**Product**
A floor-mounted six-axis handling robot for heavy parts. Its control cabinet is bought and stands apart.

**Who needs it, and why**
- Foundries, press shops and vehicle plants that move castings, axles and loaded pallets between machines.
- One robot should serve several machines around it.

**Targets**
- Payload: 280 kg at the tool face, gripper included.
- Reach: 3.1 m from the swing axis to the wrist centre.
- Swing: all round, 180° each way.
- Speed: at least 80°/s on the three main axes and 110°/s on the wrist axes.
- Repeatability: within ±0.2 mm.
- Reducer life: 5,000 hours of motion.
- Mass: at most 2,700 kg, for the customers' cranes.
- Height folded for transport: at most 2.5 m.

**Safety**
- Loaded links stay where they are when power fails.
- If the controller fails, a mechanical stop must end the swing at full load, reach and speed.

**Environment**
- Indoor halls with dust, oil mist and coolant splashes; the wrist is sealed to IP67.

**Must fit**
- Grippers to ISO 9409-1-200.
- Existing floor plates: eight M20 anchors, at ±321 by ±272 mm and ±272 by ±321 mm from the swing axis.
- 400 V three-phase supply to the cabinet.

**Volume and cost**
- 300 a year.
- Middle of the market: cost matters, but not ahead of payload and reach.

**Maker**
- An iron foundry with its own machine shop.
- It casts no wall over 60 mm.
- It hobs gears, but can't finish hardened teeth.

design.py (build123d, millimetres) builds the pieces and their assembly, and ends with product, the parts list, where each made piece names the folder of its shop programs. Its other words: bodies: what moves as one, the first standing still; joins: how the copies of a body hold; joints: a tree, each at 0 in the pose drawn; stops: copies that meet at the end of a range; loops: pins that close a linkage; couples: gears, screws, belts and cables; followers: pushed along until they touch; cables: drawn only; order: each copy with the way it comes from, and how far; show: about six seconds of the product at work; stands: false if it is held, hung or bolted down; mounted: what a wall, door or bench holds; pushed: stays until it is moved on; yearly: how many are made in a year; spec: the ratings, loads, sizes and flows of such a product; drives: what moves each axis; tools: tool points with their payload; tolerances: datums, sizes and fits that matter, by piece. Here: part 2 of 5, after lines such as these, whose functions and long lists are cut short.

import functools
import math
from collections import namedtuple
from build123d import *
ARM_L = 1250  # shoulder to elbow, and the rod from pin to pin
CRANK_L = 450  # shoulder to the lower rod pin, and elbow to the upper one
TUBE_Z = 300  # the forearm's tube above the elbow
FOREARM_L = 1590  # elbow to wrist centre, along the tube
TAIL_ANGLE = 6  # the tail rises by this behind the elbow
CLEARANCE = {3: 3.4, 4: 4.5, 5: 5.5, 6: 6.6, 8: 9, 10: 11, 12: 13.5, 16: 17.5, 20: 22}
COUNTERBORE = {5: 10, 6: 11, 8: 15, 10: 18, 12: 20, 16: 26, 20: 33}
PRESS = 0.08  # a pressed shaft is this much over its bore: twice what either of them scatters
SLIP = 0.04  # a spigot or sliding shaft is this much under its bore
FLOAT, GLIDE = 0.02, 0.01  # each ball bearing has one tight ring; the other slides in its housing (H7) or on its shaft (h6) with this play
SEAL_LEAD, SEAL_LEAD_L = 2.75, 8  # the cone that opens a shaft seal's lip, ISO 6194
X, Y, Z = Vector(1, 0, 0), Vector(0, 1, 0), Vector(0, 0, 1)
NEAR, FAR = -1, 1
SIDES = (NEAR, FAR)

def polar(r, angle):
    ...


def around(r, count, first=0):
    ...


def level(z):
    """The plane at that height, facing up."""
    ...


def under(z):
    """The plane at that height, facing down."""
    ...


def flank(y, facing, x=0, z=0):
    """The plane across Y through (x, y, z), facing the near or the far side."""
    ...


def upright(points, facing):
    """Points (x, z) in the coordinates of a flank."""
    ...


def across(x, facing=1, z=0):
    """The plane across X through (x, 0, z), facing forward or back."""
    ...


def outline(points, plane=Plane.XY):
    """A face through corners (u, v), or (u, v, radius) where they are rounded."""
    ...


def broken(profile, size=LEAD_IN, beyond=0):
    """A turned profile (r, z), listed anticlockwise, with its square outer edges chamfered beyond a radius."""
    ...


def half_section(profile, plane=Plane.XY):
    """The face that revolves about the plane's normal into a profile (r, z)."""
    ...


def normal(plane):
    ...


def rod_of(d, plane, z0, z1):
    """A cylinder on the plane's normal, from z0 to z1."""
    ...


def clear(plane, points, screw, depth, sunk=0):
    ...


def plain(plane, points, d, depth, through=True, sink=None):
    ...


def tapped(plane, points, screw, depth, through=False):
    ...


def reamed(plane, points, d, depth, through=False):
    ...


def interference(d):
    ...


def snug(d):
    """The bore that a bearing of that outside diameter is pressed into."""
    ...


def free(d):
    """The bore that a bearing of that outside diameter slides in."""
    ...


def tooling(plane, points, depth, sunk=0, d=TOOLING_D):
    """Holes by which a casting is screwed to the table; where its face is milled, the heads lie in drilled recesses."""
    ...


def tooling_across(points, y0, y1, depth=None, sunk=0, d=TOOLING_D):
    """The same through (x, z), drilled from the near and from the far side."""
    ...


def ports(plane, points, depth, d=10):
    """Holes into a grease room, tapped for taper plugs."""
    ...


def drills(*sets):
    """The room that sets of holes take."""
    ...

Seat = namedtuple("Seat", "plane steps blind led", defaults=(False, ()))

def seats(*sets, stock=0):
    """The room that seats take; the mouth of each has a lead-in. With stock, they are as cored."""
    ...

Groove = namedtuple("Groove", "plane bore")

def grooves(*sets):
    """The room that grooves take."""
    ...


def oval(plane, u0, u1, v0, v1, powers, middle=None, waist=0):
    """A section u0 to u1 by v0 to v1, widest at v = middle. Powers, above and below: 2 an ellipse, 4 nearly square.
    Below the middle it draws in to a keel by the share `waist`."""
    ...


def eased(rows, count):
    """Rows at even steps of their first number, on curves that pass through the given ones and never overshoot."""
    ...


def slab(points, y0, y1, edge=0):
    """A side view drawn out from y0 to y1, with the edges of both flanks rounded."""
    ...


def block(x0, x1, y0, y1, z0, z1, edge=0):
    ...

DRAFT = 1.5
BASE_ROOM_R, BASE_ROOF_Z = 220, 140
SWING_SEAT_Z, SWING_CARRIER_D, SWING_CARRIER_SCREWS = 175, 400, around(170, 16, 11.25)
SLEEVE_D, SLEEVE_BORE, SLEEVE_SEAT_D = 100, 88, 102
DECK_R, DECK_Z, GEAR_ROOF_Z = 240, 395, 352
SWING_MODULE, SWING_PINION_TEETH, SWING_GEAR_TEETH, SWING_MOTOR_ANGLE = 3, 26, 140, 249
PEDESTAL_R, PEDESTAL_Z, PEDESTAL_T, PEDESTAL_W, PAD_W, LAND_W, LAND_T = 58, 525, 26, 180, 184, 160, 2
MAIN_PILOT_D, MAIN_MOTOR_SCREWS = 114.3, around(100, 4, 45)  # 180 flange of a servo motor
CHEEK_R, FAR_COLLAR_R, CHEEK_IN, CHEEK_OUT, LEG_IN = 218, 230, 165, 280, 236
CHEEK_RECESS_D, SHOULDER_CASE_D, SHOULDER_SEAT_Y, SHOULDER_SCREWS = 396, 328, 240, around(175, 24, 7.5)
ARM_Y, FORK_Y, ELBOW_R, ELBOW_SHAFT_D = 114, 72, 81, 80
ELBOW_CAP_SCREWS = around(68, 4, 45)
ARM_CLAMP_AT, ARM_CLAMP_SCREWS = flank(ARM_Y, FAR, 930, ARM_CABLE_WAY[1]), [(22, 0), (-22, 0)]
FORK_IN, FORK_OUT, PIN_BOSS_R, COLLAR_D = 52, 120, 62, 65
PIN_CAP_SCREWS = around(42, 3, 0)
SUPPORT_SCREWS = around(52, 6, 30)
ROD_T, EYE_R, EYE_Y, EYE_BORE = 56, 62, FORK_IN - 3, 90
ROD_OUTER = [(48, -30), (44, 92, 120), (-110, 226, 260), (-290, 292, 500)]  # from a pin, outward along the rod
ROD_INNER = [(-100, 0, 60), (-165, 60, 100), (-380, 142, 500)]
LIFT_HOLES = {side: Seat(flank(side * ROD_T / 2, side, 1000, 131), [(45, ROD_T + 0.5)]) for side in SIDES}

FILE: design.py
def rod_side():
    upper = [(ARM_L + x, *rest) for x, *rest in ROD_OUTER]
    lower = [(-x, *rest) for x, *rest in ROD_OUTER]
    inner = [(ARM_L - 350, 142, 200), (ARM_L - 272, 72, 60), (ARM_L - 180, 72, 100), (ARM_L - 100, 4, 80), (ARM_L - 30, -45)]
    return upper + lower[::-1] + [(30, -45)] + [(-x, *rest) for x, *rest in ROD_INNER] + inner


EYE_SEATS, EYE_MOUTHS = ([Seat(flank(side * EYE_Y, side, x), [(snug(EYE_BORE), 2 * EYE_Y + 0.5)]) for x in (0, ARM_L)] for side in (FAR, NEAR))  # two bearings 33210, two seals 65 x 90 x 8
ROD_TOOLING = tooling(flank(-ROD_T / 2, NEAR), [(110, 130), (400, 215), (600, 215), (780, 215)], ROD_T)
# Set screw and grease port lie on either side of each eye's crown, where the pull hardly bends its ring.
SPACER_SCREW_ANGLE = 25
SPACER_SCREW_HOLES = [tapped(Plane(Pos(x, 0, 0) * Rot(0, end * (90 - SPACER_SCREW_ANGLE), 0)).offset(EYE_R), [(0, 0)], 6, EYE_R - EYE_BORE / 2, through=True) for x, end in ((0, -1), (ARM_L, 1))]
ROD_PORTS = [ports(Plane((x, 0, 0), Y, (end, 0, -1)).offset(EYE_R), [(0, 0)], EYE_R - EYE_BORE / 2, 8) for x, end in ((0, -1), (ARM_L, 1))]  # into the spacers' grooves
ROD_HOLES = [ROD_TOOLING, *SPACER_SCREW_HOLES, *ROD_PORTS]


@functools.cache
def rod_casting(stock=0):
    with BuildPart() as rod:
        add(slab(rod_side(), -ROD_T / 2, ROD_T / 2, 5))
        for x in (0, ARM_L):
            add(rod_of(2 * EYE_R, flank(0, FAR, x), -EYE_Y, EYE_Y))
        add(seats(*EYE_SEATS, LIFT_HOLES[FAR], stock=stock), mode=Mode.SUBTRACT)
    return rod.part


def make_rod():
    with BuildPart() as rod:
        add(rod_casting())
        add(drills(*ROD_HOLES) + seats(*EYE_MOUTHS, LIFT_HOLES[NEAR]), mode=Mode.SUBTRACT)
    return rod.part


# ---------------------------------------------------------------- forearm: origin at the elbow, x along the tube
TAIL_PIN = polar(CRANK_L, 180 - TAIL_ANGLE)
WEB_Y, BOSS_Y, BOSS_R, ELBOW_CUP_Y, ELBOW_ROOM_D = 62, 69, 78, 18, 96
TAIL_PLATE_Y, TAIL_PLATE_T = (FORK_IN + FORK_OUT) / 2, 30
TAIL_PAD_Y = TAIL_PLATE_Y - TAIL_PLATE_T / 2
REAR_X, FRONT_X, TUBE_R, TUBE_WALL, ROLL_R = 25, 1203, 89, 14, 142
# x, half width, bottom, top, fullness above and below the tube's axis, the waist by which it flows into the web
TUBE_ROWS = [(REAR_X, 143, 56, 439, 2.6, 4, 0.54), (75, 142, 52, 437, 2.6, 4, 0.54), (135, 128, 58, 425, 2.4, 4, 0.48), (195, 109, 86, 408, 2.2, 3.6, 0.37), (265, 98, 142, 400, 2.05, 3, 0.24),
             (350, 93, 194, 396, 2, 2.3, 0.06), (450, 90, 209, 392, 2, 2, 0), *((x, TUBE_R, TUBE_Z - TUBE_R, TUBE_Z + TUBE_R, 2, 2, 0) for x in (560, 1150))]
WEB_SIDE = [(-372, 22, 22), (-200, 30, 300), (-75, 42, 60), (-50, -50, 45), (50, -55, 50), (185, 45, 300), (320, 180, 150), (450, 235, 24), (440, 290, 24), (REAR_X + 6, 290, 24), (REAR_X + 6, 172, 24), (-130, 180, 400), (-392, 158, 24), (-362, 84, 30)]
WEB_ROOM = [(-345, 62, 12), (-70, 76, 40), (70, 76, 30), (110, 24, 12), (175, 66, 100), (300, 190, 60), (300, 270, 12), (112, 270, 12), (112, 205, 12), (52, 205, 12), (52, 153, 20), (-345, 134, 12)]
TAIL_SCREWS, TAIL_DOWELS = [(-328, 119), (-277, 109), (-233, 91)], [(-326, 62), (-204, 62)]
# The rod pulls beside the screws, whose friction then holds only 24 kN a plate. So the dowels carry the rod, and have no play: without any friction,
# the rear one bears 36 kN at rest and 72 when the brakes close, 230 MPa in shear and 120 on its hole.
TAIL_DOWEL_D, TAIL_DOWEL_SUNK = 20, 30
TAIL_DOWEL_GRIP = 0.03  # the plates are screwed on, reamed together with the forearm this much under size, and marked as its own; the m6 dowels go in chilled
TAIL_PAD_SIDE = [(-358, 26, 14), (-195, 33, 100), (-124, 41), (-124, 124), (-340, 150, 16), (-358, 120, 14)]  # 20 of wall round each dowel
TAIL_PAD_PLAN = [(-360, TAIL_PAD_Y), (-162, TAIL_PAD_Y), (-126, WEB_Y - 1)]  # the tail flares out to the plates
TAIL_PLATE_SIDE = [(-412, 128, 60), (-342, 164, 50), (-160, 112, 22), (-160, 62, 22), (-192, 32, 22), (-395, 24, 100), (-470, -5, 30), (-500, 70, 30)]
WRIST_MODULE, WRIST_PINION_TEETH, WRIST_GEAR_TEETH = 2, 30, 66
WRIST_MOTOR_ANGLES = {"roll": -30, "bend": 63, "twist": 174}  # round the tube, from the far side upward
WRIST_MOTORS_AT = {axis: polar(WRIST_MODULE * (WRIST_PINION_TEETH + WRIST_GEAR_TEETH) / 2, angle) for axis, angle in WRIST_MOTOR_ANGLES.items()}
BULKHEAD_X, BULKHEAD_T = 68, 28
PINION_ROOM_D = 74
# A boss on the far side gives the roll pinion's room 15 of wall and of sealing land. Two of the gear plate's screws go into it, from under the roll motor's pilot.
ROLL_BOSS_Y, ROLL_BOSS_ROWS = 140, [(REAR_X, 0), (BULKHEAD_X + 12, 0), (BULKHEAD_X + 80, 46)]  # x, and how far it is drawn in there
ROLL_BOSS = [(20, -100), (122, -100, 20), (ROLL_BOSS_Y, -72, 30), (ROLL_BOSS_Y, 10), (20, 10)]
UNDER_ROLL_MOTOR = [(WRIST_MOTORS_AT["roll"][0] + u, WRIST_MOTORS_AT["roll"][1] + v) for u, v in (polar(46.5, angle) for angle in (-15, -60))]
PLATE_FIXING, PLATE_DOWELS = [(-27, 96), (-65, 75), (121, 30), (-76, -59), (-34, -92), (8, -98), *UNDER_ROLL_MOTOR], [(-47, 89), (-56, -78)]
ROLL_SCREW_ANGLES = [a + half for half in (0, 180) for a in (0, 36, 54, 72, -36, -54, -72)]
ROLL_SCREWS, ROLL_SPIGOT_D = [polar(131, a) for a in ROLL_SCREW_ANGLES], 248
TUBE = across(0, 1, TUBE_Z)
ROLL_GEAR_SEAT = Seat(across(BULKHEAD_X, -1, TUBE_Z), [(free(100), 18), (92, BULKHEAD_T + 1)])  # bearing 61914
FRONT_SEAT = Seat(TUBE.offset(FRONT_X), [(ROLL_SPIGOT_D, 8)], True)
ELBOW_BORES = {side: Seat(flank(side * BOSS_Y, side), [(snug(110), BOSS_Y - ELBOW_CUP_Y), (ELBOW_ROOM_D, BOSS_Y + 1)]) for side in SIDES}  # bearing 33212, seal 80 x 110 x 10
ELBOW_PORTS = [ports(Plane((0, 0, 0), Y, (x, 0, z)).offset(BOSS_R), [(0, 0)], BOSS_R - ELBOW_ROOM_D / 2) for x, z in (polar(1, 195), polar(1, 275))]  # inlet and outlet
# The rear gears' grease goes in through the gear plate, passes all three meshes, and leaves at the room's front: low by the roll pinion, and high by the bend pinion, where the air goes too.
GEAR_ROOM_PORTS = [ports(Plane((BULKHEAD_X - 12, u, TUBE_Z + v), X, (0, *polar(1, angle))).offset(reach), [(0, 0)], reach - PINION_ROOM_D / 2)
                   for (u, v), angle, reach in ((WRIST_MOTORS_AT["roll"], 0, ROLL_BOSS_Y - WRIST_MOTORS_AT["roll"][0]), (WRIST_MOTORS_AT["bend"], 55, 58))]
TUBE_BOSSES, TUBE_BOSS_Z = [(x, y) for x in (580, 772) for y in (-46, 46)], 91
SIDE_PADS, SIDE_PAD_Y, ELBOW_PLATE_Y = [(68, 364), (116, 348)], 146, 78  # x and top of each stepped pad
FOREARM_TOOLING_X = ports(across(BULKHEAD_X, -1, TUBE_Z), around(64, 8, 22.5), BULKHEAD_T, 8)  # plugged after milling, so that the tube stays dry
FOREARM_TOOLING_Y = [ports(flank(side * WEB_Y, side), upright([(-110, 100), (130, 60), (-20, 120)], side), 32) for side in SIDES]  # plugged likewise
FOREARM_HOLES = [FOREARM_TOOLING_X, *FOREARM_TOOLING_Y, *ELBOW_PORTS, *GEAR_ROOM_PORTS,
                 tapped(across(REAR_X, -1, TUBE_Z), [(-u, v) for u, v in PLATE_FIXING], 8, 18),
                 reamed(across(REAR_X, -1, TUBE_Z), [(-u, v) for u, v in PLATE_DOWELS], 8, 12),
                 tapped(TUBE.offset(FRONT_X), ROLL_SCREWS, 10, 20),
                 tapped(level(463), [(x, y) for x in (78, 140) for y in (-35, 35)], 12, 18),
                 tapped(level(TUBE_Z + TUBE_BOSS_Z), TUBE_BOSSES, 8, 10), tapped(under(TUBE_Z - TUBE_BOSS_Z), TUBE_BOSSES, 8, 10),
                 *(holes for side in SIDES for holes in (
                     tapped(flank(side * TAIL_PAD_Y, side), upright(TAIL_SCREWS, side), 20, 41, through=True),
                     reamed(flank(side * TAIL_PAD_Y, side), upright(TAIL_DOWELS, side), TAIL_DOWEL_D - TAIL_DOWEL_GRIP, TAIL_DOWEL_SUNK + 1),
                     tapped(flank(side * 156, side), upright([(x, z) for x, top in SIDE_PADS for z in (284, 302)], side), 8, 10),
                     tapped(flank(side * SIDE_PAD_Y, side), upright([(x + 18, 324) for x, top in SIDE_PADS], side), 6, 10),
                     tapped(flank(side * ELBOW_PLATE_Y, side), upright([(x, 147) for x in (20, 34, 94)], side), 5, 10)))]


@functools.cache
def forearm_casting(stock=0):
    rows = eased(TUBE_ROWS, 30)
    inner = eased([(BULKHEAD_X + BULKHEAD_T, 118, 190, 415, 2.4, 2), (195, 93, 190, 393, 2.2, 2), (350, 79, 214, 381, 2, 2), *((x, TUBE_R - TUBE_WALL, TUBE_Z - TUBE_R + TUBE_WALL, TUBE_Z + TUBE_R - TUBE_WALL, 2, 2) for x in (520, 1160))], 24)
    with BuildPart(mode=Mode.PRIVATE) as pads:
        add(slab(TAIL_PAD_SIDE, -TAIL_PLATE_Y, TAIL_PLATE_Y))
        extrude(outline([(x, -y) for x, y in TAIL_PAD_PLAN] + TAIL_PAD_PLAN[::-1]), 200, mode=Mode.INTERSECT)
    with BuildPart() as forearm:
        loft([oval(across(x), -half, half, low, high, (above, below), TUBE_Z, waist) for x, half, low, high, above, below, waist in rows])
        revolve(half_section([(0, 1105), (TUBE_R - 4, 1105), (TUBE_R + 5, 1135, 50), (ROLL_R, 1178, 14), (ROLL_R, FRONT_X), (0, FRONT_X)], TUBE), normal(TUBE))
        add(slab(WEB_SIDE, -WEB_Y, WEB_Y, 20))
        add(rod_of(2 * BOSS_R, flank(0, FAR), -BOSS_Y, BOSS_Y))
        add(pads.part)
        loft([outline([(u - inset * (u > 20), v + inset * (v < 0), *rest) for u, v, *rest in ROLL_BOSS], TUBE.offset(x)) for x, inset in ROLL_BOSS_ROWS], ruled=True)
        add(rod_of(26, GEAR_ROOM_PORTS[1].plane, -16, 0))
        # equipment pads: two ribs on top, two on each side, a plate and a lug by the elbow, eight bosses on the tube
        for side in SIDES:
            add(block(58, 160, side * 22, side * 48, 380, 463, 4))
            for x, top in SIDE_PADS:
                add([block(x - 9, x + 9, side * 100, side * 156, 272, 314, 5), block(x + 2, x + 30, side * 90, side * SIDE_PAD_Y, 308, top, 4)])
            add(block(10, 104, side * 40, side * ELBOW_PLATE_Y, 96, 156, 4))
            add(block(-92, -52, side * 40, side * ELBOW_PLATE_Y, 128, 148, 4))
        for x, y in TUBE_BOSSES:
            add(rod_of(24, Plane((x, y, TUBE_Z)), -TUBE_BOSS_Z, TUBE_BOSS_Z))
        # the rooms for shafts and gears
        loft([oval(across(x), -half, half, low, high, (above, below), TUBE_Z) for x, half, low, high, above, below in inner], mode=Mode.SUBTRACT)
        revolve(half_section([(0, 1130), (68, 1130), (108, 1178, 14), (108, FRONT_X + 1), (0, FRONT_X + 1)], TUBE), normal(TUBE), mode=Mode.SUBTRACT)
        add(slab(WEB_ROOM, -30, 30), mode=Mode.SUBTRACT)
        add([rod_of(146, TUBE, REAR_X - 1, BULKHEAD_X), *(rod_of(PINION_ROOM_D, TUBE.shift_origin((0, u, TUBE_Z + v)), REAR_X - 1, BULKHEAD_X) for u, v in WRIST_MOTORS_AT.values())], mode=Mode.SUBTRACT)
        add(seats(ROLL_GEAR_SEAT, FRONT_SEAT, *ELBOW_BORES.values(), stock=stock), mode=Mode.SUBTRACT)
    return forearm.part


def make_forearm():
    with BuildPart() as forearm:
        add(forearm_casting())
        add(drills(*FOREARM_HOLES), mode=Mode.SUBTRACT)
    return forearm.part


# The two plates of the upper fork are alike: each lies about its middle plane.
TAIL_BOSS_Y = TAIL_PLATE_Y - FORK_IN
TAIL_PLATE_SEAT = Seat(flank(-TAIL_BOSS_Y, NEAR, *TAIL_PIN), [(COLLAR_D, 2 * TAIL_BOSS_Y + 1)])
TAIL_HOLES = clear(flank(-TAIL_PLATE_T / 2, NEAR), TAIL_SCREWS, 20, TAIL_PLATE_T)
TAIL_PLATE_HOLES = [TAIL_HOLES, reamed(TAIL_HOLES.plane, TAIL_DOWELS, TAIL_DOWEL_D - TAIL_DOWEL_GRIP, TAIL_PLATE_T, through=True), tapped(TAIL_HOLES.plane, [(-248, 126), (-184, 102)], 8, TAIL_PLATE_T, through=True),
                    *(tapped(flank(side * TAIL_BOSS_Y, side, *TAIL_PIN), PIN_CAP_SCREWS, 6, 14) for side in SIDES)]


def tail_plate_casting(stock=0):
    with BuildPart() as plate:
        add(slab(TAIL_PLATE_SIDE, -TAIL_PLATE_T / 2, TAIL_PLATE_T / 2))
        add(rod_of(2 * PIN_BOSS_R, flank(0, FAR, *TAIL_PIN), -TAIL_BOSS_Y, TAIL_BOSS_Y))
        add(seats(TAIL_PLATE_SEAT, stock=stock), mode=Mode.SUBTRACT)
    return plate.part


def make_tail_plate():
    with BuildPart() as plate:
        add(tail_plate_casting())
        add(drills(*TAIL_PLATE_HOLES), mode=Mode.SUBTRACT)
    return plate.part


# The gear plate closes the forearm's rear and carries the wrist motors; z runs along the tube.
WRIST_MOTOR_X, WRIST_PILOT_D, WRIST_MOTOR_SCREWS = -20, 110, around(72.5, 4, 45)  # 130 flange of a servo motor
GEAR_PLATE_Y = 150
GEAR_PLATE_OUTLINE = [(-162, -57, 12), (-100, -62, 30), (-44, -116, 30), (GEAR_PLATE_Y, -116, 12), (GEAR_PLATE_Y, 24, 20), (112, 66, 30), (112, 153, 12), (-24, 153, 12), (-30, 128, 20), (-96, 80, 30), (-162, 77, 12)]
GEAR_POCKET_Z = 2
PILOT_SEATS = [Seat(Plane((u, v, WRIST_MOTOR_X), X, -Z), [(WRIST_PILOT_D, 6), (68, REAR_X - WRIST_MOTOR_X + 1)]) for u, v in WRIST_MOTORS_AT.values()]
ROD_BEARING_SEAT = Seat(level(GEAR_POCKET_Z), [(snug(42), 12), (34, 14)], True)  # bearing 6004
PLATE_HOLES = clear(under(WRIST_MOTOR_X), [(u, -v) for u, v in PLATE_FIXING], 8, REAR_X - WRIST_MOTOR_X, sunk=21)
GREASE_PORTS = ports(under(WRIST_MOTOR_X), [(-8, 56), (-6, 35)], GEAR_POCKET_Z - WRIST_MOTOR_X, 8)
PILOT_GROOVES = [Groove(seat.plane, 116) for seat in PILOT_SEATS]
PLATE_CLAMP_AT = Plane((GEAR_PLATE_Y, -74, 8), Y, X)  # on the far side
GEAR_PLATE_HOLES = [PLATE_HOLES, GREASE_PORTS, tapped(PLATE_CLAMP_AT, ARM_CLAMP_SCREWS, 6, 12), reamed(level(REAR_X), PLATE_DOWELS, free(8), 12),
                    *(tapped(seat.plane, WRIST_MOTOR_SCREWS, 8, 14) for seat in PILOT_SEATS)]


def gear_plate_casting(stock=0):
    with BuildPart() as plate:
        extrude(outline(GEAR_PLATE_OUTLINE, level(WRIST_MOTOR_X)), REAR_X - WRIST_MOTOR_X)
        add(rod_of(144, Plane.XY, GEAR_POCKET_Z, REAR_X + 1), mode=Mode.SUBTRACT)
        add(seats(ROD_BEARING_SEAT, *PILOT_SEATS, stock=stock), mode=Mode.SUBTRACT)
    return plate.part


def make_gear_plate():
    with BuildPart() as plate:
        add(gear_plate_casting())
        add(drills(*GEAR_PLATE_HOLES) + grooves(*PILOT_GROOVES), mode=Mode.SUBTRACT)
    return plate.part


# ---------------------------------------------------------------- wrist body: origin at the wrist centre, x along the tube
WRIST_BACK, WRIST_SEAT_X, WRIST_FLANGE_X = -291, -288, -250
ROLL_OUTPUT_D, WRIST_SCREW_R = 204, 88
WRIST_SCREWS = [polar(WRIST_SCREW_R, a) for a in ROLL_SCREW_ANGLES]
DRUM_R, DRUM_Y, NECK_Y = 90, 50, 48
BEND_OUTPUT_D, BEND_SCREW_R = 170, 71
BEND_OUTPUT_SCREWS = [polar(BEND_SCREW_R, side * a) for side in SIDES for a in range(15, 141, 25)]  # they leave the neck's bore free
CARTRIDGE_D, FAR_HOLE_D, FAR_SCREWS = 76, 65, around(38.5, 6, 30)
NECK_SIDE = [(-262, -61), (-172, -61, 60), (-146, -50, 60), (-40, -50), (-40, 50), (-146, 50, 60), (-172, 61, 60), (-262, 61)]
WRIST_REAR_SEAT = Seat(across(WRIST_BACK, -1), [(ROLL_OUTPUT_D, WRIST_SEAT_X - WRIST_BACK), (100, 11), (CARTRIDGE_D, 48)], led=[2])
WRIST_NEAR_SEAT = Seat(flank(-DRUM_Y, NEAR), [(BEND_OUTPUT_D, 3)], True)
WRIST_FAR_SEAT = Seat(flank(DRUM_Y, FAR), [(FAR_HOLE_D, 18)])
FAR_GROOVE = Groove(WRIST_FAR_SEAT.plane, 86)
# The screws' heads bear on two milled lands, which a cutter reaches from the sides. The screws hold 8.3 kN m, against 7.4 in an emergency stop.
WRIST_LAND_X, WRIST_LAND_R0, WRIST_LAND_R1, WRIST_LAND_Y = WRIST_FLANGE_X + 2, 80, 98, 17
WRIST_HOLES = clear(across(WRIST_LAND_X), WRIST_SCREWS, 10, WRIST_LAND_X - WRIST_SEAT_X)
# Each carrier is centred by its spigot and clocked by one diamond pin
CARRIER_DOWEL_D, CARRIER_DOWEL_SEAT, CARRIER_DOWEL_L, CARRIER_DOWEL_SUNK = 10, 9.98, 20, 12
ROLL_DOWELS, BEND_DOWELS = [(0, WRIST_SCREW_R)], [(BEND_SCREW_R, 0)]
ROLL_DOWEL_SEAT = reamed(across(WRIST_SEAT_X, -1), ROLL_DOWELS, CARRIER_DOWEL_SEAT, CARRIER_DOWEL_SUNK)
BEND_DOWEL_SEAT = reamed(flank(3 - DRUM_Y, NEAR), BEND_DOWELS, CARRIER_DOWEL_SEAT, CARRIER_DOWEL_SUNK)
NECK_BOSS_X, NECK_BOSS_Z = -184, 67  # one boss on top of the neck, and one under it
NECK_PORT = ports(level(NECK_BOSS_Z), [(NECK_BOSS_X, 0)], 29)  # the outlet for the bend's grease
WRIST_BODY_HOLES = [WRIST_HOLES, NECK_PORT, tapped(flank(3 - DRUM_Y, NEAR), BEND_OUTPUT_SCREWS, 12, 23), tapped(WRIST_FAR_SEAT.plane, FAR_SCREWS, 6, 16, through=True), ROLL_DOWEL_SEAT, BEND_DOWEL_SEAT]

@functools.cache
def wrist_body_casting(stock=0):
    axis = across(0)
    neck = slab(NECK_SIDE, -NECK_Y, NECK_Y)
    with BuildPart() as body:
        revolve(half_section([(0, WRIST_BACK), (116, WRIST_BACK), (115, -272, 60), (104, WRIST_FLANGE_X, 4), (0, WRIST_FLANGE_X)], axis), Axis.X)
        add(neck.fillet(16, [e for face in neck.faces().filter_by(Axis.Y) for e in face.edges() if abs(e.center().Z) > 40]))
        fillet(body.faces().filter_by(Axis.X).filter_by_position(Axis.X, WRIST_FLANGE_X - 1, WRIST_FLANGE_X + 1)[0].inner_wires()[0].edges(), 6)
        add(rod_of(2 * DRUM_R, flank(0, FAR), -DRUM_Y, DRUM_Y))
        for top in (Plane((NECK_BOSS_X, 0, up * NECK_BOSS_Z), X, Z * up) for up in (1, -1)):
            revolve(half_section([(0, -16), (21, -16), (16, 0, 4), (0, 0)], top), normal(top))
        with BuildSketch(across(WRIST_FLANGE_X)):
            Circle(WRIST_LAND_R1)
            Circle(WRIST_LAND_R0, mode=Mode.SUBTRACT)
            Rectangle(2 * WRIST_LAND_Y, 2 * WRIST_LAND_R1, mode=Mode.SUBTRACT)
        extrude(amount=WRIST_LAND_X - WRIST_FLANGE_X + stock)
        add(block(-244, -220, -NECK_Y - 7, NECK_Y + 7, -10, 1, 2))  # the pads that mark the roll's zero
        add(rod_of(CARTRIDGE_D + 3, axis, WRIST_BACK + 47, 0), mode=Mode.SUBTRACT)
        add(rod_of(114, flank(0, FAR), -DRUM_Y - 1, DRUM_Y - 16), mode=Mode.SUBTRACT)
        add(seats(WRIST_REAR_SEAT, WRIST_NEAR_SEAT, WRIST_FAR_SEAT, stock=stock), mode=Mode.SUBTRACT)
    return body.part


def make_wrist_body():
    with BuildPart() as body:
        add(wrist_body_casting())
        add(drills(*WRIST_BODY_HOLES) + grooves(FAR_GROOVE), mode=Mode.SUBTRACT)
    return body.part


# ---------------------------------------------------------------- bend housing: origin at the wrist centre, the tool toward -z
RING_R, RING_IN, RING_OUT = 137, 56, 166
WRIST_CASE_D, WRIST_CASE_FLANGE_D, WRIST_CASE_SCREWS = 206, 240, around(112, 24, 7.5)  # roll and bend reducers; their M8 hold 11.3 kN m, against 7.8 in an emergency stop
BEND_SEAT_Y, WRIST_COVER_SCREWS = 110, around(128, 6, 53)
UPPER_TEETH, LOWER_TEETH = 78, 56  # the spur pair on the far side
LOWER_Z = -WRIST_MODULE * (UPPER_TEETH + LOWER_TEETH) / 2
CASE_FLOOR_Y, CASE_OUT_Y, CASE_UPPER_R, CASE_LOWER_R = 96, 122, 99, 77  # the gear case on the far side
GEAR_COVER_SCREWS = [polar(CASE_UPPER_R - 8, a) for a in (-20, 35, 90, 145, 200)] + [(u, v + LOWER_Z) for u, v in (polar(CASE_LOWER_R - 8, a) for a in (0, -60, -120, 180))]
TWIST_SEAT_Z, TWIST_CASE_D, TWIST_CASE_SCREWS = -165, 136, [polar(77, a + half) for half in (0, 180) for a in (0, 30, 60, -30, -60)]
BEND_RING_SEAT = Seat(flank(-RING_OUT, NEAR), [(WRIST_CASE_FLANGE_D + 1, RING_OUT - BEND_SEAT_Y), (WRIST_CASE_D, RING_OUT - RING_IN + 1)])
BEND_CASE_SEAT = Seat(flank(-BEND_SEAT_Y, NEAR), [(WRIST_CASE_D, BEND_SEAT_Y - RING_IN + 1)])  # its mouth leads the reducer's O-ring in
FAR_SEAL_Y, FAR_BEARING_Y, CROSS_BEARINGS_Y = RING_IN + 3, 71, (46, 80)
BEND_FAR_SEAT = Seat(flank(CASE_FLOOR_Y, FAR), [(free(125), CASE_FLOOR_Y - FAR_BEARING_Y + 1.5), (120, CASE_FLOOR_Y - FAR_SEAL_Y), (110, CASE_FLOOR_Y - RING_IN + 1)], led=[1])  # bearing 100 x 125 x 13, which has 1.5 to slide in; seal 100 x 120 x 10
LOWER_SHAFT_SEAT = Seat(flank(CASE_FLOOR_Y, FAR, 0, LOWER_Z), [(free(47), CASE_FLOOR_Y - CROSS_BEARINGS_Y[0]), (41, 57)])  # two bearings 6204
TWIST_SEAT = Seat(under(TWIST_SEAT_Z), [(TWIST_CASE_D, 3)], True)
BRIDGE_R, MITRE_ROOM = 97, (-36, 36, -36, 41, TWIST_SEAT_Z - 20, LOWER_Z + 34)
TWIST_PORT = ports(Plane((0, 0, -150), Z, (*polar(1, 165), 0)).offset(BRIDGE_R), [(0, 0)], 61)  # the outlet for the twist's grease
BEND_TOOLING = tooling_across([polar(128, a) for a in (20, 80, 140, 200)], -RING_OUT, -RING_IN, d=6)  # outside the grease room
KEEPER_POCKETS = plain(LOWER_SHAFT_SEAT.plane, [(28.5, 0), (-28.5, 0)], 18, 2, through=False)  # for the washers that keep the lower shaft's bearings in
KEEPER_HOLES = tapped(KEEPER_POCKETS.plane.offset(-KEEPER_POCKETS.depth), KEEPER_POCKETS.points, 5, 11)
BEND_HOUSING_HOLES = [*BEND_TOOLING, KEEPER_POCKETS, KEEPER_HOLES, TWIST_PORT, tapped(flank(-BEND_SEAT_Y, NEAR), WRIST_CASE_SCREWS, 8, 18), tapped(BEND_RING_SEAT.plane, WRIST_COVER_SCREWS, 6, 14),
                      tapped(flank(CASE_OUT_Y, FAR), upright(GEAR_COVER_SCREWS, FAR), 6, 12), tapped(TWIST_SEAT.plane, TWIST_CASE_SCREWS, 8, 18)]


def gear_case_outline(plane, inset=0):
    """Two circles and their common tangents."""
    upper, lower = CASE_UPPER_R - inset, CASE_LOWER_R - inset
    lean = math.degrees(math.asin((CASE_UPPER_R - CASE_LOWER_R) / -LOWER_Z))
    (ux, uz), (lx, lz) = polar(upper, -lean), polar(lower, -lean)
    edges = [Edge.make_three_point_arc((ux, uz), (0, upper), (-ux, uz)), Edge.make_line((-ux, uz), (-lx, LOWER_Z + lz)),
             Edge.make_three_point_arc((-lx, LOWER_Z + lz), (0, LOWER_Z - lower), (lx, LOWER_Z + lz)), Edge.make_line((lx, LOWER_Z + lz), (ux, uz))]
    return plane * Face(Wire(edges))


@functools.cache
def bend_housing_casting(stock=0):
    with BuildPart(mode=Mode.PRIVATE) as bridge:
        add(rod_of(2 * BRIDGE_R, Plane.XY, TWIST_SEAT_Z, -70))
        add(slab([(-110, -170), (110, -170), (110, -158), (84, -126, 30), (30, -86), (-30, -86), (-84, -126, 30), (-110, -158)], -110, 110), mode=Mode.INTERSECT)
        add(rod_of(2 * DRUM_R + 8, flank(0, FAR), -RING_IN - 2, RING_IN + 2), mode=Mode.SUBTRACT)
    with BuildPart(mode=Mode.PRIVATE) as case:
        extrude(gear_case_outline(Plane.XZ.offset(-CASE_OUT_Y)), CASE_OUT_Y - RING_IN)
        add(block(-100, 100, 0, 90, -250, TWIST_SEAT_Z + 2), mode=Mode.SUBTRACT)
    with BuildPart() as housing:
        revolve(half_section([(0, RING_IN), (RING_R, RING_IN, 8), (RING_R, RING_OUT), (0, RING_OUT)], flank(0, NEAR)), Axis.Y)
        add(slab([(-66, 116), (66, 116), (38, 136, 30), (20, 172, 12), (-20, 172, 12), (-38, 136, 30)], 2 - RING_OUT, 26 - RING_OUT))  # the lug that marks the bend's zero
        add([bridge.part, case.part])
        for z, teeth in ((0, UPPER_TEETH), (LOWER_Z, LOWER_TEETH)):
            add(rod_of(WRIST_MODULE * teeth + 10, flank(0, FAR, 0, z), CASE_FLOOR_Y, CASE_OUT_Y + 1), mode=Mode.SUBTRACT)
        add(block(*MITRE_ROOM, 6), mode=Mode.SUBTRACT)
        add(seats(BEND_RING_SEAT, BEND_FAR_SEAT, LOWER_SHAFT_SEAT, TWIST_SEAT, stock=stock), mode=Mode.SUBTRACT)
    return housing.part


def make_bend_housing():
    with BuildPart() as housing:
        add(bend_housing_casting())
        add(drills(*BEND_HOUSING_HOLES) + seats(BEND_CASE_SEAT), mode=Mode.SUBTRACT)
    return housing.part


# ---------------------------------------------------------------- gears and keys
# The teeth run at up to 16 m/s, which asks for ISO grade 6. The hob leaves stock on those that are hardened, and a gear shop hones them to these sizes on their ground bores.
BACKLASH, BEVEL_BACKLASH = 0.05, 0.12  # of the module, off each wheel's teeth
Spur = namedtuple("Spur", "module teeth z0 z1 backlash", defaults=(BACKLASH,))
Keyway = namedtuple("Keyway", "width to z0 z1")  # in a hub, on +x
Key = namedtuple("Key", "width height length")
SMALL_KEY, WHEEL_KEY, TUBE_KEY, LONG_KEY = Key(6, 6, 22), Key(8, 7, 28), Key(10, 6, 25), Key(14, 6, 32)  # DIN 6885 for shafts of 20, 25, 35 and 50: under 100 MPa at the drives' peaks
KEY_SUNK, KEY_ROOM = 3.5, 0.3


def tip_r(spur):
    return spur.module * (spur.teeth / 2 + 1)


def half_tooth(module, teeth, r, thinner):
    """Half the angle of an involute tooth at radius r, in degrees."""
    pitch_r, pressure = module * teeth / 2, math.radians(20)
    roll = math.acos(min(1, pitch_r * math.cos(pressure) / r))
    return math.degrees((math.pi / 2 - thinner) * module / (2 * pitch_r) + math.tan(pressure) - pressure - math.tan(roll) + roll)


def tooth_gaps(spur):
    """The ring of gaps that the hob cuts; a tooth stands on +x."""
    root, tip = spur.module * (spur.teeth / 2 - 1.25), tip_r(spur)
    radii, edges = [root + (tip - root) * k / 6 for k in range(7)], []
    halves = [half_tooth(spur.module, spur.teeth, r, spur.backlash) for r in radii]
    for k in range(spur.teeth):
        middle, following = 360 * k / spur.teeth, 360 * (k + 1) / spur.teeth
        rising, falling = ([polar(r, middle + way * half) for r, half in zip(radii, halves)] for way in (-1, 1))
        edges += [Edge.make_spline([Vector(*p) for p in rising]), Edge.make_three_point_arc(rising[-1], polar(tip + 0.05, middle), falling[-1]), Edge.make_spline([Vector(*p) for p in falling[::-1]]),
                  Edge.make_three_point_arc(falling[0], polar(root, (middle + following) / 2), polar(root, following - halves[0]))]
    return Solid.extrude(level(spur.z0 - 0.01) * Face(Wire.make_circle(tip + 2), [Wire(edges)]), Z * (spur.z1 - spur.z0 + 0.02))


def keyway_room(way):
    return block(0, way.to, -way.width / 2, way.width / 2, way.z0, way.z1)


def hub_keyway(key, d, z0, z1):
    return Keyway(key.width, d / 2 - KEY_SUNK + key.height + KEY_ROOM, z0, z1)


def key_solid(key, d, z, height=None):
    """A round-ended key in a shaft along Z, on +x, with its middle at z."""
    r, half = key.width / 2, (key.length - key.width) / 2
    edges = [edge for way in (1, -1) for edge in (Edge.make_line((-way * half, -way * r), (way * half, -way * r)), Edge.make_three_point_arc((way * half, -way * r), (way * (half + r), 0), (way * half, way * r)))]
    return Solid.extrude(Plane((d / 2 - KEY_SUNK, 0, z), Z, X) * Face(Wire(edges)), X * (height or key.height))


def mesh_angle(direction, teeth, own_teeth):
    """How a pinion is turned to mesh with a wheel that has a tooth on +x, and from which it lies in that direction."""
    return direction * (1 + teeth / own_teeth) + 180 - 180 / own_teeth


# A groove round a shaft or in a bore, by its floor's radius and its flanks.
Recess = namedtuple("Recess", "r z0 z1")
Circlip = namedtuple("Circlip", "shaft groove width thickness back lug")  # DIN 471
SMALL_CLIP, TUBE_CLIP, PINION_CLIP, SUPPORT_CLIP = Circlip(20, 19, 1.3, 1.2, 2.6, 4), Circlip(35, 33, 1.6, 1.5, 3.9, 5.6), Circlip(50, 47, 2.15, 2, 5.1, 6.9), Circlip(70, 67, 2.65, 2.5, 6.6, 8.1)


def clip_groove(clip, z, way):
    """The groove for a circlip that bears on a face at z, and lies that way from it."""
    return Recess(clip.groove / 2, *sorted((z, z + way * clip.width)))


def recess_room(recess):
    return Solid.revolve(half_section([(recess.r, recess.z0), (recess.r + 10, recess.z0), (recess.r + 10, recess.z1), (recess.r, recess.z1)]), 360, Axis.Z)


def radial(r, angle, z):
    """The plane that touches a round of that radius, facing out."""
    return Plane((*polar(r, angle), z), Z, (*polar(1, angle), 0))


def turned(profile, holes=(), spur=None, keyway=None, recess=None, groove=None, relief=None):
    """A piece revolved from its profile, then grooved, hobbed, broached and drilled."""
    with BuildPart() as piece:
        revolve(half_section(profile), Axis.Z)
        if recess:
            add(recess_room(recess), mode=Mode.SUBTRACT)
        if groove:
            add(grooves(groove), mode=Mode.SUBTRACT)
        if relief:
            add(rod_of(2 * relief.r, Plane.XY, relief.z0, relief.z1), mode=Mode.SUBTRACT)
        if spur:
            add(tooth_gaps(spur), mode=Mode.SUBTRACT)
        if keyway:
            add(keyway_room(keyway), mode=Mode.SUBTRACT)
        if holes:
            add(drills(*holes), mode=Mode.SUBTRACT)
    return piece.part


def tight(d):
    """The radius of a shaft that is pressed into a bore of that size."""
    return (d + PRESS) / 2


def easy(d):
    """The radius of a shaft or spigot that slides into a bore of that size."""
    return (d - SLIP) / 2


def seated(d):
    """The radius of a shaft under a bearing, key and hub."""
    return (d + interference(d)) / 2


def seal_cone(r, z, way):
    """The end at z that enters a shaft seal, on a profile that runs up: the lower end (-1) or the upper (1)."""
    return [(r, z - way * SEAL_LEAD_L), (r - SEAL_LEAD, z)][::way]


# ---------------------------------------------------------------- swing drive
SLEEVE = broken([(SLEEVE_BORE / 2, BASE_ROOF_Z - 8), (54, BASE_ROOF_Z - 8), (54, BASE_ROOF_Z), (tight(SLEEVE_SEAT_D), BASE_ROOF_Z), (tight(SLEEVE_SEAT_D), SWING_SEAT_Z - 3),
                 (easy(SLEEVE_D), SWING_SEAT_Z), *seal_cone(easy(SLEEVE_D), DECK_Z + 7, 1), (SLEEVE_BORE / 2, DECK_Z + 7)], 1.5)
# The centre gear would dish in a quench: it is hobbed from tempered steel, and its flanks bear 540 MPa at the peak.
CENTRE_SPUR, CENTRE_SEAT_Z, CENTRE_BEARING_Z, CENTRE_SCREWS = Spur(SWING_MODULE, SWING_GEAR_TEETH, 313, 346, 0.02), 316, 356, around(65, 6)
CENTRE_GEAR = broken([(53, CENTRE_SEAT_Z), (80, CENTRE_SEAT_Z), (80, CENTRE_SPUR.z0), (tip_r(CENTRE_SPUR), CENTRE_SPUR.z0), (tip_r(CENTRE_SPUR), CENTRE_SPUR.z1), (78.5, CENTRE_SPUR.z1),
                      (78.5, CENTRE_BEARING_Z), (seated(150), CENTRE_BEARING_Z), (seated(150), CENTRE_BEARING_Z + 13), (53, CENTRE_BEARING_Z + 13)])
CENTRE_HOLES = clear(level(CENTRE_BEARING_Z + 13), CENTRE_SCREWS, 8, CENTRE_BEARING_Z + 13 - CENTRE_SEAT_Z, sunk=19)
MAIN_SHAFT_D, MAIN_SHAFT_L, MAIN_KEY = 35, 79, Key(10, 8, 40)
SWING_SPUR, PINION_BEARING_Z, PINION_TOP, PINION_SCREW_Z = Spur(SWING_MODULE, SWING_PINION_TEETH, 311, 348, 0.04), PEDESTAL_Z - 115, PEDESTAL_Z - 8, 426
SWING_PINION = broken([(9, SWING_SPUR.z0), (tip_r(SWING_SPUR), SWING_SPUR.z0), (tip_r(SWING_SPUR), SWING_SPUR.z1), (29, SWING_SPUR.z1), (29, PINION_BEARING_Z), (seated(50), PINION_BEARING_Z),
                       (seated(50), PINION_BEARING_Z + 27), (24.5, PINION_BEARING_Z + 29), (24.5, PINION_TOP), (MAIN_SHAFT_D / 2, PINION_TOP), (MAIN_SHAFT_D / 2, PEDESTAL_Z - MAIN_SHAFT_L),
                       (5.5, PEDESTAL_Z - MAIN_SHAFT_L), (5.5, PINION_SCREW_Z), (9, PINION_SCREW_Z)], beyond=9)
SWING_KEYWAY = Keyway(MAIN_KEY.width, MAIN_SHAFT_D / 2 + 3.3, PINION_TOP - 48, PINION_TOP)
SWING_RELIEF = Recess(21.6, SWING_KEYWAY.z0 - 4, SWING_KEYWAY.z0 + 2)  # the slotting tool runs out into it
PINION_CLIP_GROOVE = clip_groove(PINION_CLIP, PINION_BEARING_Z + 20, 1)


def make_cable_sleeve():
    return turned(SLEEVE)


def make_centre_gear():
    return turned(CENTRE_GEAR, [CENTRE_HOLES], CENTRE_SPUR)


def make_swing_pinion():
    return turned(SWING_PINION, spur=SWING_SPUR, keyway=SWING_KEYWAY, recess=PINION_CLIP_GROOVE, relief=SWING_RELIEF)


# ---------------------------------------------------------------- shoulder: z points away from the arm, but on the support shaft into it
CASE_FLANGE_T, ADAPTER_R, ADAPTER_T, ADAPTER_BOSS_Z, ADAPTER_L = 26, 195, 22, 36, 69
ADAPTER_Y = {NEAR: SHOULDER_SEAT_Y + CASE_FLANGE_T, FAR: CHEEK_OUT + 46}
INPUT_SEAL_Z = 24  # grease presses the seal onto a shoulder here
ADAPTER = broken([(40, 14), (135, 14), (135, -7), (easy(300), -7), (easy(300), 0), (ADAPTER_R, 0), (ADAPTER_R, ADAPTER_T), (155, ADAPTER_T), (148, ADAPTER_BOSS_Z), (80, ADAPTER_BOSS_Z), (80, ADAPTER_L),
                  (MAIN_PILOT_D / 2, ADAPTER_L), (MAIN_PILOT_D / 2, ADAPTER_L - 5), (35, ADAPTER_L - 5), (35, INPUT_SEAL_Z), (40, INPUT_SEAL_Z)])
ADAPTER_HOLES = clear(level(ADAPTER_T), SHOULDER_SCREWS, 12, ADAPTER_T)
ADAPTER_PORTS = ports(level(ADAPTER_BOSS_Z), [(0, 122), (0, -122)], ADAPTER_BOSS_Z - 14)
ADAPTER_ALL_HOLES = [ADAPTER_HOLES, ADAPTER_PORTS, tapped(level(ADAPTER_L), MAIN_MOTOR_SCREWS, 12, 24), plain(radial(PAD_W / 2 + 1, -90, 52), [(0, 0)], 8, 59)]
SUPPORT_BEARING_Z, SUPPORT_BEARING_W, SUPPORT_END_Z = 37, 38, 83
SUPPORT_CLIP_GROOVE = clip_groove(SUPPORT_CLIP, SUPPORT_BEARING_Z + SUPPORT_BEARING_W, 1)
SUPPORT_SHAFT = broken([(15, 0), (easy(130), 0), (easy(130), 12), (easy(80), 12), (easy(80), SUPPORT_BEARING_Z), (seated(70), SUPPORT_BEARING_Z), (seated(70), SUPPORT_END_Z), (15, SUPPORT_END_Z)])
SUPPORT_HOLES = clear(under(0), SUPPORT_SCREWS, 10, 12)


def adapter_pad(top=ADAPTER_L):
    """The square pad under the motor, drafted toward it."""
    with BuildPart() as pad:
        with BuildSketch(level(ADAPTER_BOSS_Z - 4)):
            RectangleRounded(PAD_W + 2, PAD_W + 2, 20)
        extrude(amount=top - ADAPTER_BOSS_Z + 4, taper=DRAFT)
    return pad.part


def make_motor_adapter():
    with BuildPart() as adapter:
        add(adapter_pad())
        add(rod_of(140, Plane.XY, 0, ADAPTER_L + 1), mode=Mode.SUBTRACT)
        revolve(half_section(ADAPTER), Axis.Z)
        add(drills(*ADAPTER_ALL_HOLES), mode=Mode.SUBTRACT)
    return adapter.part


def make_support_shaft():
    return turned(SUPPORT_SHAFT, [SUPPORT_HOLES], recess=SUPPORT_CLIP_GROOVE)


# ---------------------------------------------------------------- elbow and rod pivots
Taper = namedtuple("Taper", "bore outside width cone cup roller rollers angle lean apex middle")
ELBOW_TAPER = Taper(60, 110, 38, 38, 29, 11.8, 19, 15.08, 13.24, -161, 183.7)  # 33212, 236 kN static
ROD_TAPER = Taper(50, 90, 32, 32, 24.5, 9.7, 19, 15.42, 13.53, -128.2, 147.3)  # 33210, 160 kN static
# At each pivot two cups sit back to back in the eye. One screw clamps collar, cones and cone spacer against the pin's shoulder, so that the bearings' thrust
# closes through the pin and none reaches the fork. The spacer is picked for the preload. The pin goes in chilled, and grips in the far cheek.
# The collar slides on the pin's end and in the near cheek, so that all of the screw's force reaches the cones, and it comes off by hand.
Pivot = namedtuple("Pivot", "taper cup_y journal cheek_y rim_t")
SPACER_Y, CAP_T, PIVOT_GRIP, PIVOT_RIM, PIVOT_SCREW, PIVOT_SUNK, COLLAR_WEB = 6, 8, 0.04, 6, 16, 18, 12
ELBOW_PIVOT, ROD_PIVOT = Pivot(ELBOW_TAPER, ELBOW_CUP_Y, ELBOW_SHAFT_D, ARM_Y, 7), Pivot(ROD_TAPER, SPACER_Y, COLLAR_D, FORK_OUT - 0.2, 0)


def pivot_end(pivot):
    return pivot.cheek_y + pivot.rim_t


def cone_back(pivot):
    return pivot.cup_y + pivot.taper.width


def journal(pivot, oversize, gap=0):
    """The outside of pin or collar, from a cone's back through seal and cheek; at the elbow a rim lies over the cheek, with that gap."""
    r, rim, y = (pivot.journal + oversize) / 2, pivot.journal / 2 + PIVOT_RIM, pivot.cheek_y + gap
    return [(r, cone_back(pivot)), *([(r, y), (rim, y), (rim, pivot_end(pivot))] if pivot.rim_t else [(r, pivot.cheek_y)])]


def pin_tip(pivot):
    return PIVOT_SUNK + COLLAR_WEB + 1 - pivot_end(pivot)


def pin_profile(pivot, play=FLOAT):
    """Under the collar the pin is ground thinner by `play`."""
    r, step = seated(pivot.taper.bore), 1 - cone_back(pivot)
    end = (pivot.taper.bore - play) / 2 if play else r
    return broken([(0, pin_tip(pivot)), (r - 2, pin_tip(pivot)), (end, pin_tip(pivot) + 4), *([(end, step), (r, step)] if play else []), (r, cone_back(pivot)), *journal(pivot, PIVOT_GRIP), (0, pivot_end(pivot))])


def pin_threads(pivot):
    """For the clamping screw, and for a puller."""
    return [tapped(under(pin_tip(pivot)), [(0, 0)], PIVOT_SCREW, 32), tapped(level(pivot_end(pivot)), [(0, 0)], PIVOT_SCREW, 24)]


def collar_profile(pivot):
    r, head, shank, seat = pivot.taper.bore / 2, COUNTERBORE[PIVOT_SCREW] / 2, CLEARANCE[PIVOT_SCREW] / 2, pivot_end(pivot) - PIVOT_SUNK
    return broken([(r, cone_back(pivot)), *journal(pivot, -FLOAT, 0.5), (head, pivot_end(pivot)), (head, seat), (shank, seat), (shank, seat - COLLAR_WEB), (r, seat - COLLAR_WEB)], beyond=shank)


ELBOW_CAP_BORE_R = ELBOW_SHAFT_D / 2 + PIVOT_RIM + 0.2
ELBOW_CAP = broken([(0, CAP_T), (ELBOW_CAP_BORE_R, CAP_T), (ELBOW_CAP_BORE_R, 0), (78, 0), (78, CAP_T), (55, CAP_T), (51, CAP_T + 6, 4), (0, CAP_T + 6)])
ELBOW_CAP_HOLES = clear(level(CAP_T), ELBOW_CAP_SCREWS, 6, CAP_T)
PIN_CAP_T = 11
PIN_CAP = [(0, 0), (PIN_BOSS_R - 2, 0), (PIN_BOSS_R - 2, PIN_CAP_T, 2.5), (0, PIN_CAP_T)]
PIN_CAP_HOLES = clear(level(PIN_CAP_T), PIN_CAP_SCREWS, 6, PIN_CAP_T, sunk=6)
SPACER_BORE_R, SPACER_GROOVE = 32, Recess(EYE_BORE / 2 - 1.5, -3.2, 3.2)
SPACER_RING = broken([(SPACER_BORE_R, -SPACER_Y), (easy(EYE_BORE), -SPACER_Y), (easy(EYE_BORE), SPACER_Y), (SPACER_BORE_R, SPACER_Y)])
SPACER_GREASE_WAYS = [plain(radial(EYE_BORE / 2, angle, 0), [(0, 0)], 4, EYE_BORE / 2 - SPACER_BORE_R) for angle in (0, 180)]
# The cone spacers nearly fill their rooms, so that the pin's point picks them up.
CONE_SPACER = broken([(ROD_TAPER.bore / 2 + 0.1, -SPACER_Y), (SPACER_BORE_R - 1.5, -SPACER_Y), (SPACER_BORE_R - 1.5, SPACER_Y), (ROD_TAPER.bore / 2 + 0.1, SPACER_Y)], 0.3)
ELBOW_SPACER_HALF = [(ELBOW_ROOM_D / 2 - 1.5, 3), (36, 3), (36, ELBOW_CUP_Y), (ELBOW_TAPER.bore / 2 + 0.1, ELBOW_CUP_Y)]
ELBOW_SPACER = broken([(r, -z) for r, z in ELBOW_SPACER_HALF[::-1]] + ELBOW_SPACER_HALF, 0.3)


def make_elbow_shaft():
    return turned(pin_profile(ELBOW_PIVOT), pin_threads(ELBOW_PIVOT))


def make_elbow_collar():
    return turned(collar_profile(ELBOW_PIVOT))


def make_elbow_spacer():
    return turned(ELBOW_SPACER)


def make_elbow_cap():
    return turned(ELBOW_CAP, [ELBOW_CAP_HOLES])


def make_rod_pin():
    return turned(pin_profile(ROD_PIVOT), pin_threads(ROD_PIVOT))


def make_pin_cap():
    return turned(PIN_CAP, [PIN_CAP_HOLES])


def make_collar():
    return turned(collar_profile(ROD_PIVOT))


def make_spacer():
    return turned(SPACER_RING, SPACER_GREASE_WAYS, recess=SPACER_GROOVE)


def make_cone_spacer():
    return turned(CONE_SPACER)


# ---------------------------------------------------------------- the three drives through the forearm: z runs along the tube.
WRIST_SHAFT_D, WRIST_SHAFT_L, WRIST_KEY = 22, 40, Key(6, 6, 22)
REAR_SPURS = {axis: Spur(WRIST_MODULE, WRIST_GEAR_TEETH, z, z + 16) for axis, z in (("twist", 4), ("bend", 26), ("roll", 48))}
PINION_SPURS = {axis: Spur(WRIST_MODULE, WRIST_PINION_TEETH, spur.z0 - 1, spur.z1 + 1) for axis, spur in REAR_SPURS.items()}
PINION_Z0, PINION_Z1, PINION_HUB_R, PINION_SEAT_Z = WRIST_MOTOR_X + 7, BULKHEAD_X - 3, 18, 52
PINION_KEYWAY = Keyway(WRIST_KEY.width, WRIST_SHAFT_D / 2 + 2.8, PINION_Z0, PINION_Z0 + 28)
PINION_RELIEF = Recess(14.3, PINION_KEYWAY.z1 - 1, PINION_KEYWAY.z1 + 3)  # the slotting tool runs out into it
TWIST_ROD_D, BEND_TUBE_D, ROLL_TUBE_D, SHAFT_WALL, SHAFT_LEAD, SHAFT_LEAD_L = 20, 35, 50, 5, 0.4, 1.5
ROLL_BEARING_Z, ROLL_HUB_END, NESTED_Z, END_PLAY = BULKHEAD_X + 2, 110, 54, 0.5
# The bend tube and the twist rod are located in the wrist: each by a circlip, its bearings, a shim and its bevel gear. The shims set the meshes on the bench.
# All three shafts slide in the rear wheels and bearings, so that neither the forearm's length nor heat moves a mesh.
SHIM_T, CARTRIDGE_END, MITRE_TOE, MITRE_KEY_AT = 1, -91, 20, 33.5
ROD_NOSE_Z, CARTRIDGE_Z = FOREARM_L - CROSS_BEARINGS_Y[0] - 12, FOREARM_L + WRIST_SEAT_X
ROLL_TUBE_END, ROLL_SOCKET_L = 1220, 45
# The seal in the roll reducer's input runs on a hardened sleeve, which is shrunk onto the bend tube. The tube with its keyway passes 5 inside the lip,
# and only the sleeve's cone meets it, at the end of the wrist's way in.
SEAL_SLEEVE_D, SEAL_SLEEVE_BORE, TUBE_SEAL_D, SEAL_SLEEVE_Z0, SEAL_SLEEVE_Z1 = 45, BEND_TUBE_D - 0.03, 60, 1257, 1285
SEAL_SLEEVE = broken([(SEAL_SLEEVE_BORE / 2, SEAL_SLEEVE_Z0), *seal_cone(SEAL_SLEEVE_D / 2, SEAL_SLEEVE_Z0, -1), (SEAL_SLEEVE_D / 2, SEAL_SLEEVE_Z1), (SEAL_SLEEVE_BORE / 2, SEAL_SLEEVE_Z1)], 0.5)
Shaft = namedtuple("Shaft", "d bore z0 z1 key keys_at lands groove")  # lands: where it is a press fit
SHAFTS = {"twist": Shaft(TWIST_ROD_D, 0, GEAR_POCKET_Z - 12, FOREARM_L - MITRE_TOE, SMALL_KEY, (14, FOREARM_L - MITRE_KEY_AT), [], clip_groove(SMALL_CLIP, ROD_NOSE_Z, -1)),
          "bend": Shaft(BEND_TUBE_D, BEND_TUBE_D - 2 * SHAFT_WALL, REAR_SPURS["bend"].z0 + 0.5, ROD_NOSE_Z - 3, TUBE_KEY, (40.5, ROD_NOSE_Z - 18),
                        [(SEAL_SLEEVE_Z0, SEAL_SLEEVE_Z1), (CARTRIDGE_Z + 2, CARTRIDGE_Z + 14), (FOREARM_L + CARTRIDGE_END - 14, ROD_NOSE_Z - 7)], clip_groove(TUBE_CLIP, CARTRIDGE_Z, -1)),
          "roll": Shaft(ROLL_TUBE_D, ROLL_TUBE_D - 2 * SHAFT_WALL, ROLL_BEARING_Z + 2, ROLL_TUBE_END, LONG_KEY, (92, ROLL_TUBE_END - 22), [(ROLL_TUBE_END - ROLL_SOCKET_L, ROLL_TUBE_END - 4)], None)}
# Halfway along, a bush in the bend tube, greased for life, keeps the twist rod from whirling: it is critical at 4000 rpm, and runs at 2000.
STEADY_Z, STEADY_L, STEADY_D = 780, 30, 24.7
STEADY_BUSH = broken([(TWIST_ROD_D / 2 + 0.05, -STEADY_L / 2), (STEADY_D / 2, -STEADY_L / 2), (STEADY_D / 2, STEADY_L / 2), (TWIST_ROD_D / 2 + 0.05, STEADY_L / 2)], 0.6)
STEADY_GROOVE, STEADY_HOLE = Recess(11.6, -2.5, 2.5), tapped(radial(BEND_TUBE_D / 2, 90, STEADY_Z), [(0, 0)], 4, SHAFT_WALL, through=True)


def pinion_profile(axis):
    spur, floor = PINION_SPURS[axis], WRIST_MOTOR_X + WRIST_SHAFT_L
    nose = [(PINION_HUB_R, spur.z1), (PINION_HUB_R, PINION_Z1)] if spur.z1 < PINION_Z1 else []
    return broken([(WRIST_SHAFT_D / 2, PINION_Z0), (PINION_HUB_R, PINION_Z0), (PINION_HUB_R, spur.z0), (tip_r(spur), spur.z0), (tip_r(spur), spur.z1), *nose,
                   (5.5, PINION_Z1), (5.5, PINION_SEAT_Z), (3.3, PINION_SEAT_Z), (3.3, floor), (WRIST_SHAFT_D / 2, floor)], 0.5, 9)


def wheel_profile(spur, bore, hub_r, hub_z):
    """A spur wheel with a short hub on one side, out to hub_z."""
    rim = [(tip_r(spur), spur.z0), (tip_r(spur), spur.z1)]
    if hub_z < spur.z0:
        return broken([(bore / 2, hub_z), (hub_r, hub_z), (hub_r, spur.z0), *rim, (bore / 2, spur.z1)], 0.5)
    return broken([(bore / 2, spur.z0), *rim, (hub_r, spur.z1), (hub_r, hub_z), (bore / 2, hub_z)], 0.5)


# The three wheels lie one behind the other between the two bearings, so that none can leave its key.
TWIST_SPUR, TWIST_HUB_END = REAR_SPURS["twist"], REAR_SPURS["bend"].z0 - END_PLAY
TWIST_GEAR = broken([(TWIST_ROD_D / 2, GEAR_POCKET_Z), (14.5, GEAR_POCKET_Z), (14.5, TWIST_SPUR.z0), (tip_r(TWIST_SPUR), TWIST_SPUR.z0), (tip_r(TWIST_SPUR), TWIST_SPUR.z1),
                     (22, TWIST_SPUR.z1), (22, TWIST_HUB_END), (TWIST_ROD_D / 2, TWIST_HUB_END)], 0.5)
TWIST_KEYWAY = hub_keyway(SMALL_KEY, TWIST_ROD_D, GEAR_POCKET_Z, TWIST_HUB_END)
BEND_SPUR = REAR_SPURS["bend"]
BEND_GEAR = broken([(BEND_TUBE_D / 2, BEND_SPUR.z0), (tip_r(BEND_SPUR), BEND_SPUR.z0), (tip_r(BEND_SPUR), BEND_SPUR.z1), (28, BEND_SPUR.z1), (28, NESTED_Z - 2), (23, NESTED_Z - 2), (23, NESTED_Z), (BEND_TUBE_D / 2, NESTED_Z)], 0.5)
BEND_KEYWAY = hub_keyway(TUBE_KEY, BEND_TUBE_D, BEND_SPUR.z0, NESTED_Z)
ROLL_SPUR = REAR_SPURS["roll"]
NESTED_SEAT_R, CARTRIDGE_SEAT_R, CROSS_SEAT_R = snug(62) / 2, free(62) / 2, free(47) / 2
ROLL_GEAR = broken([(NESTED_SEAT_R, ROLL_SPUR.z0), (tip_r(ROLL_SPUR), ROLL_SPUR.z0), (tip_r(ROLL_SPUR), ROLL_SPUR.z1), (39, ROLL_SPUR.z1), (39, ROLL_BEARING_Z), (seated(70), ROLL_BEARING_Z), (seated(70), ROLL_HUB_END),
                    (ROLL_TUBE_D / 2, ROLL_HUB_END), (ROLL_TUBE_D / 2, NESTED_Z + 14), (NESTED_SEAT_R, NESTED_Z + 14)], 0.5)  # bearings 61914 outside, 6007 inside
ROLL_KEYWAY = hub_keyway(LONG_KEY, ROLL_TUBE_D, NESTED_Z + 14, ROLL_HUB_END)


def make_roll_pinion():
    return turned(pinion_profile("roll"), spur=PINION_SPURS["roll"], keyway=PINION_KEYWAY, relief=PINION_RELIEF)


def make_bend_pinion():
    return turned(pinion_profile("bend"), spur=PINION_SPURS["bend"], keyway=PINION_KEYWAY, relief=PINION_RELIEF)


def make_twist_pinion():
    return turned(pinion_profile("twist"), spur=PINION_SPURS["twist"], keyway=PINION_KEYWAY, relief=PINION_RELIEF)


def make_roll_gear():
    return turned(ROLL_GEAR, spur=ROLL_SPUR, keyway=ROLL_KEYWAY)


def make_bend_gear():
    return turned(BEND_GEAR, spur=BEND_SPUR, keyway=BEND_KEYWAY)


def make_twist_gear():
    return turned(TWIST_GEAR, spur=TWIST_SPUR, keyway=TWIST_KEYWAY)


def shaft_outside(shaft):
    """From the rear to the front."""
    r, lead, groove = (shaft.d - GLIDE) / 2, SHAFT_LEAD, shaft.groove
    cut = [(r, groove.z0), (groove.r, groove.z0), (groove.r, groove.z1), (r, groove.z1)] if groove else []
    lands = [point for z0, z1 in shaft.lands for point in ((r, z0 - 1), (seated(shaft.d), z0), (seated(shaft.d), z1), (r, z1 + 1))]
    return [(r - lead, shaft.z0), (r, shaft.z0 + SHAFT_LEAD_L), *sorted(cut + lands, key=lambda point: point[1]), (r, shaft.z1 - SHAFT_LEAD_L), (r - lead, shaft.z1)]

def shaft_profile(axis):
    shaft = SHAFTS[axis]
    return [(shaft.bore / 2, shaft.z0), *shaft_outside(shaft), (shaft.bore / 2, shaft.z1)]


def keyed(profile, d, key, keys_at, *more):
    """A shaft with its keyways; more: the room of grooves and holes."""
    with BuildPart() as shaft:
        revolve(half_section(profile), Axis.Z)
        add([*(key_solid(key, d, z) for z in keys_at), *more], mode=Mode.SUBTRACT)
    return shaft.part


def long_shaft(axis, *holes):
    return keyed(shaft_profile(axis), SHAFTS[axis].d, SHAFTS[axis].key, SHAFTS[axis].keys_at, *drills(*holes))


def make_roll_tube():
    return long_shaft("roll")


def make_bend_tube():
    return long_shaft("bend", STEADY_HOLE)


def make_seal_sleeve():
    return turned(SEAL_SLEEVE)


def make_steady_bush():
    return turned(STEADY_BUSH, recess=STEADY_GROOVE)


def make_twist_rod():
    return long_shaft("twist")


ROLL_SEAT_X, ROLL_STEP_X, ROLL_END_X = 1245, 1258, 1296
ROLL_HOUSING = broken([((WRIST_CASE_FLANGE_D + 1) / 2, FRONT_X - 4), (easy(ROLL_SPIGOT_D), FRONT_X - 4), (easy(ROLL_SPIGOT_D), FRONT_X), (ROLL_R, FRONT_X), (ROLL_R, ROLL_STEP_X), (122, ROLL_STEP_X), (122, ROLL_END_X),
                       (WRIST_CASE_D / 2, ROLL_END_X), (WRIST_CASE_D / 2, ROLL_SEAT_X), ((WRIST_CASE_FLANGE_D + 1) / 2, ROLL_SEAT_X)], 1.2)
ROLL_HOLES = clear(level(ROLL_STEP_X), ROLL_SCREWS, 10, ROLL_STEP_X - FRONT_X)
# A plate with an O-ring and a shaft seal closes the roll reducer's grease room toward the dry tube
ROLL_ROOM_D, ROLL_INPUT_D, ROLL_SEAL_X = WRIST_CASE_FLANGE_D + 1, 70, FRONT_X - 3
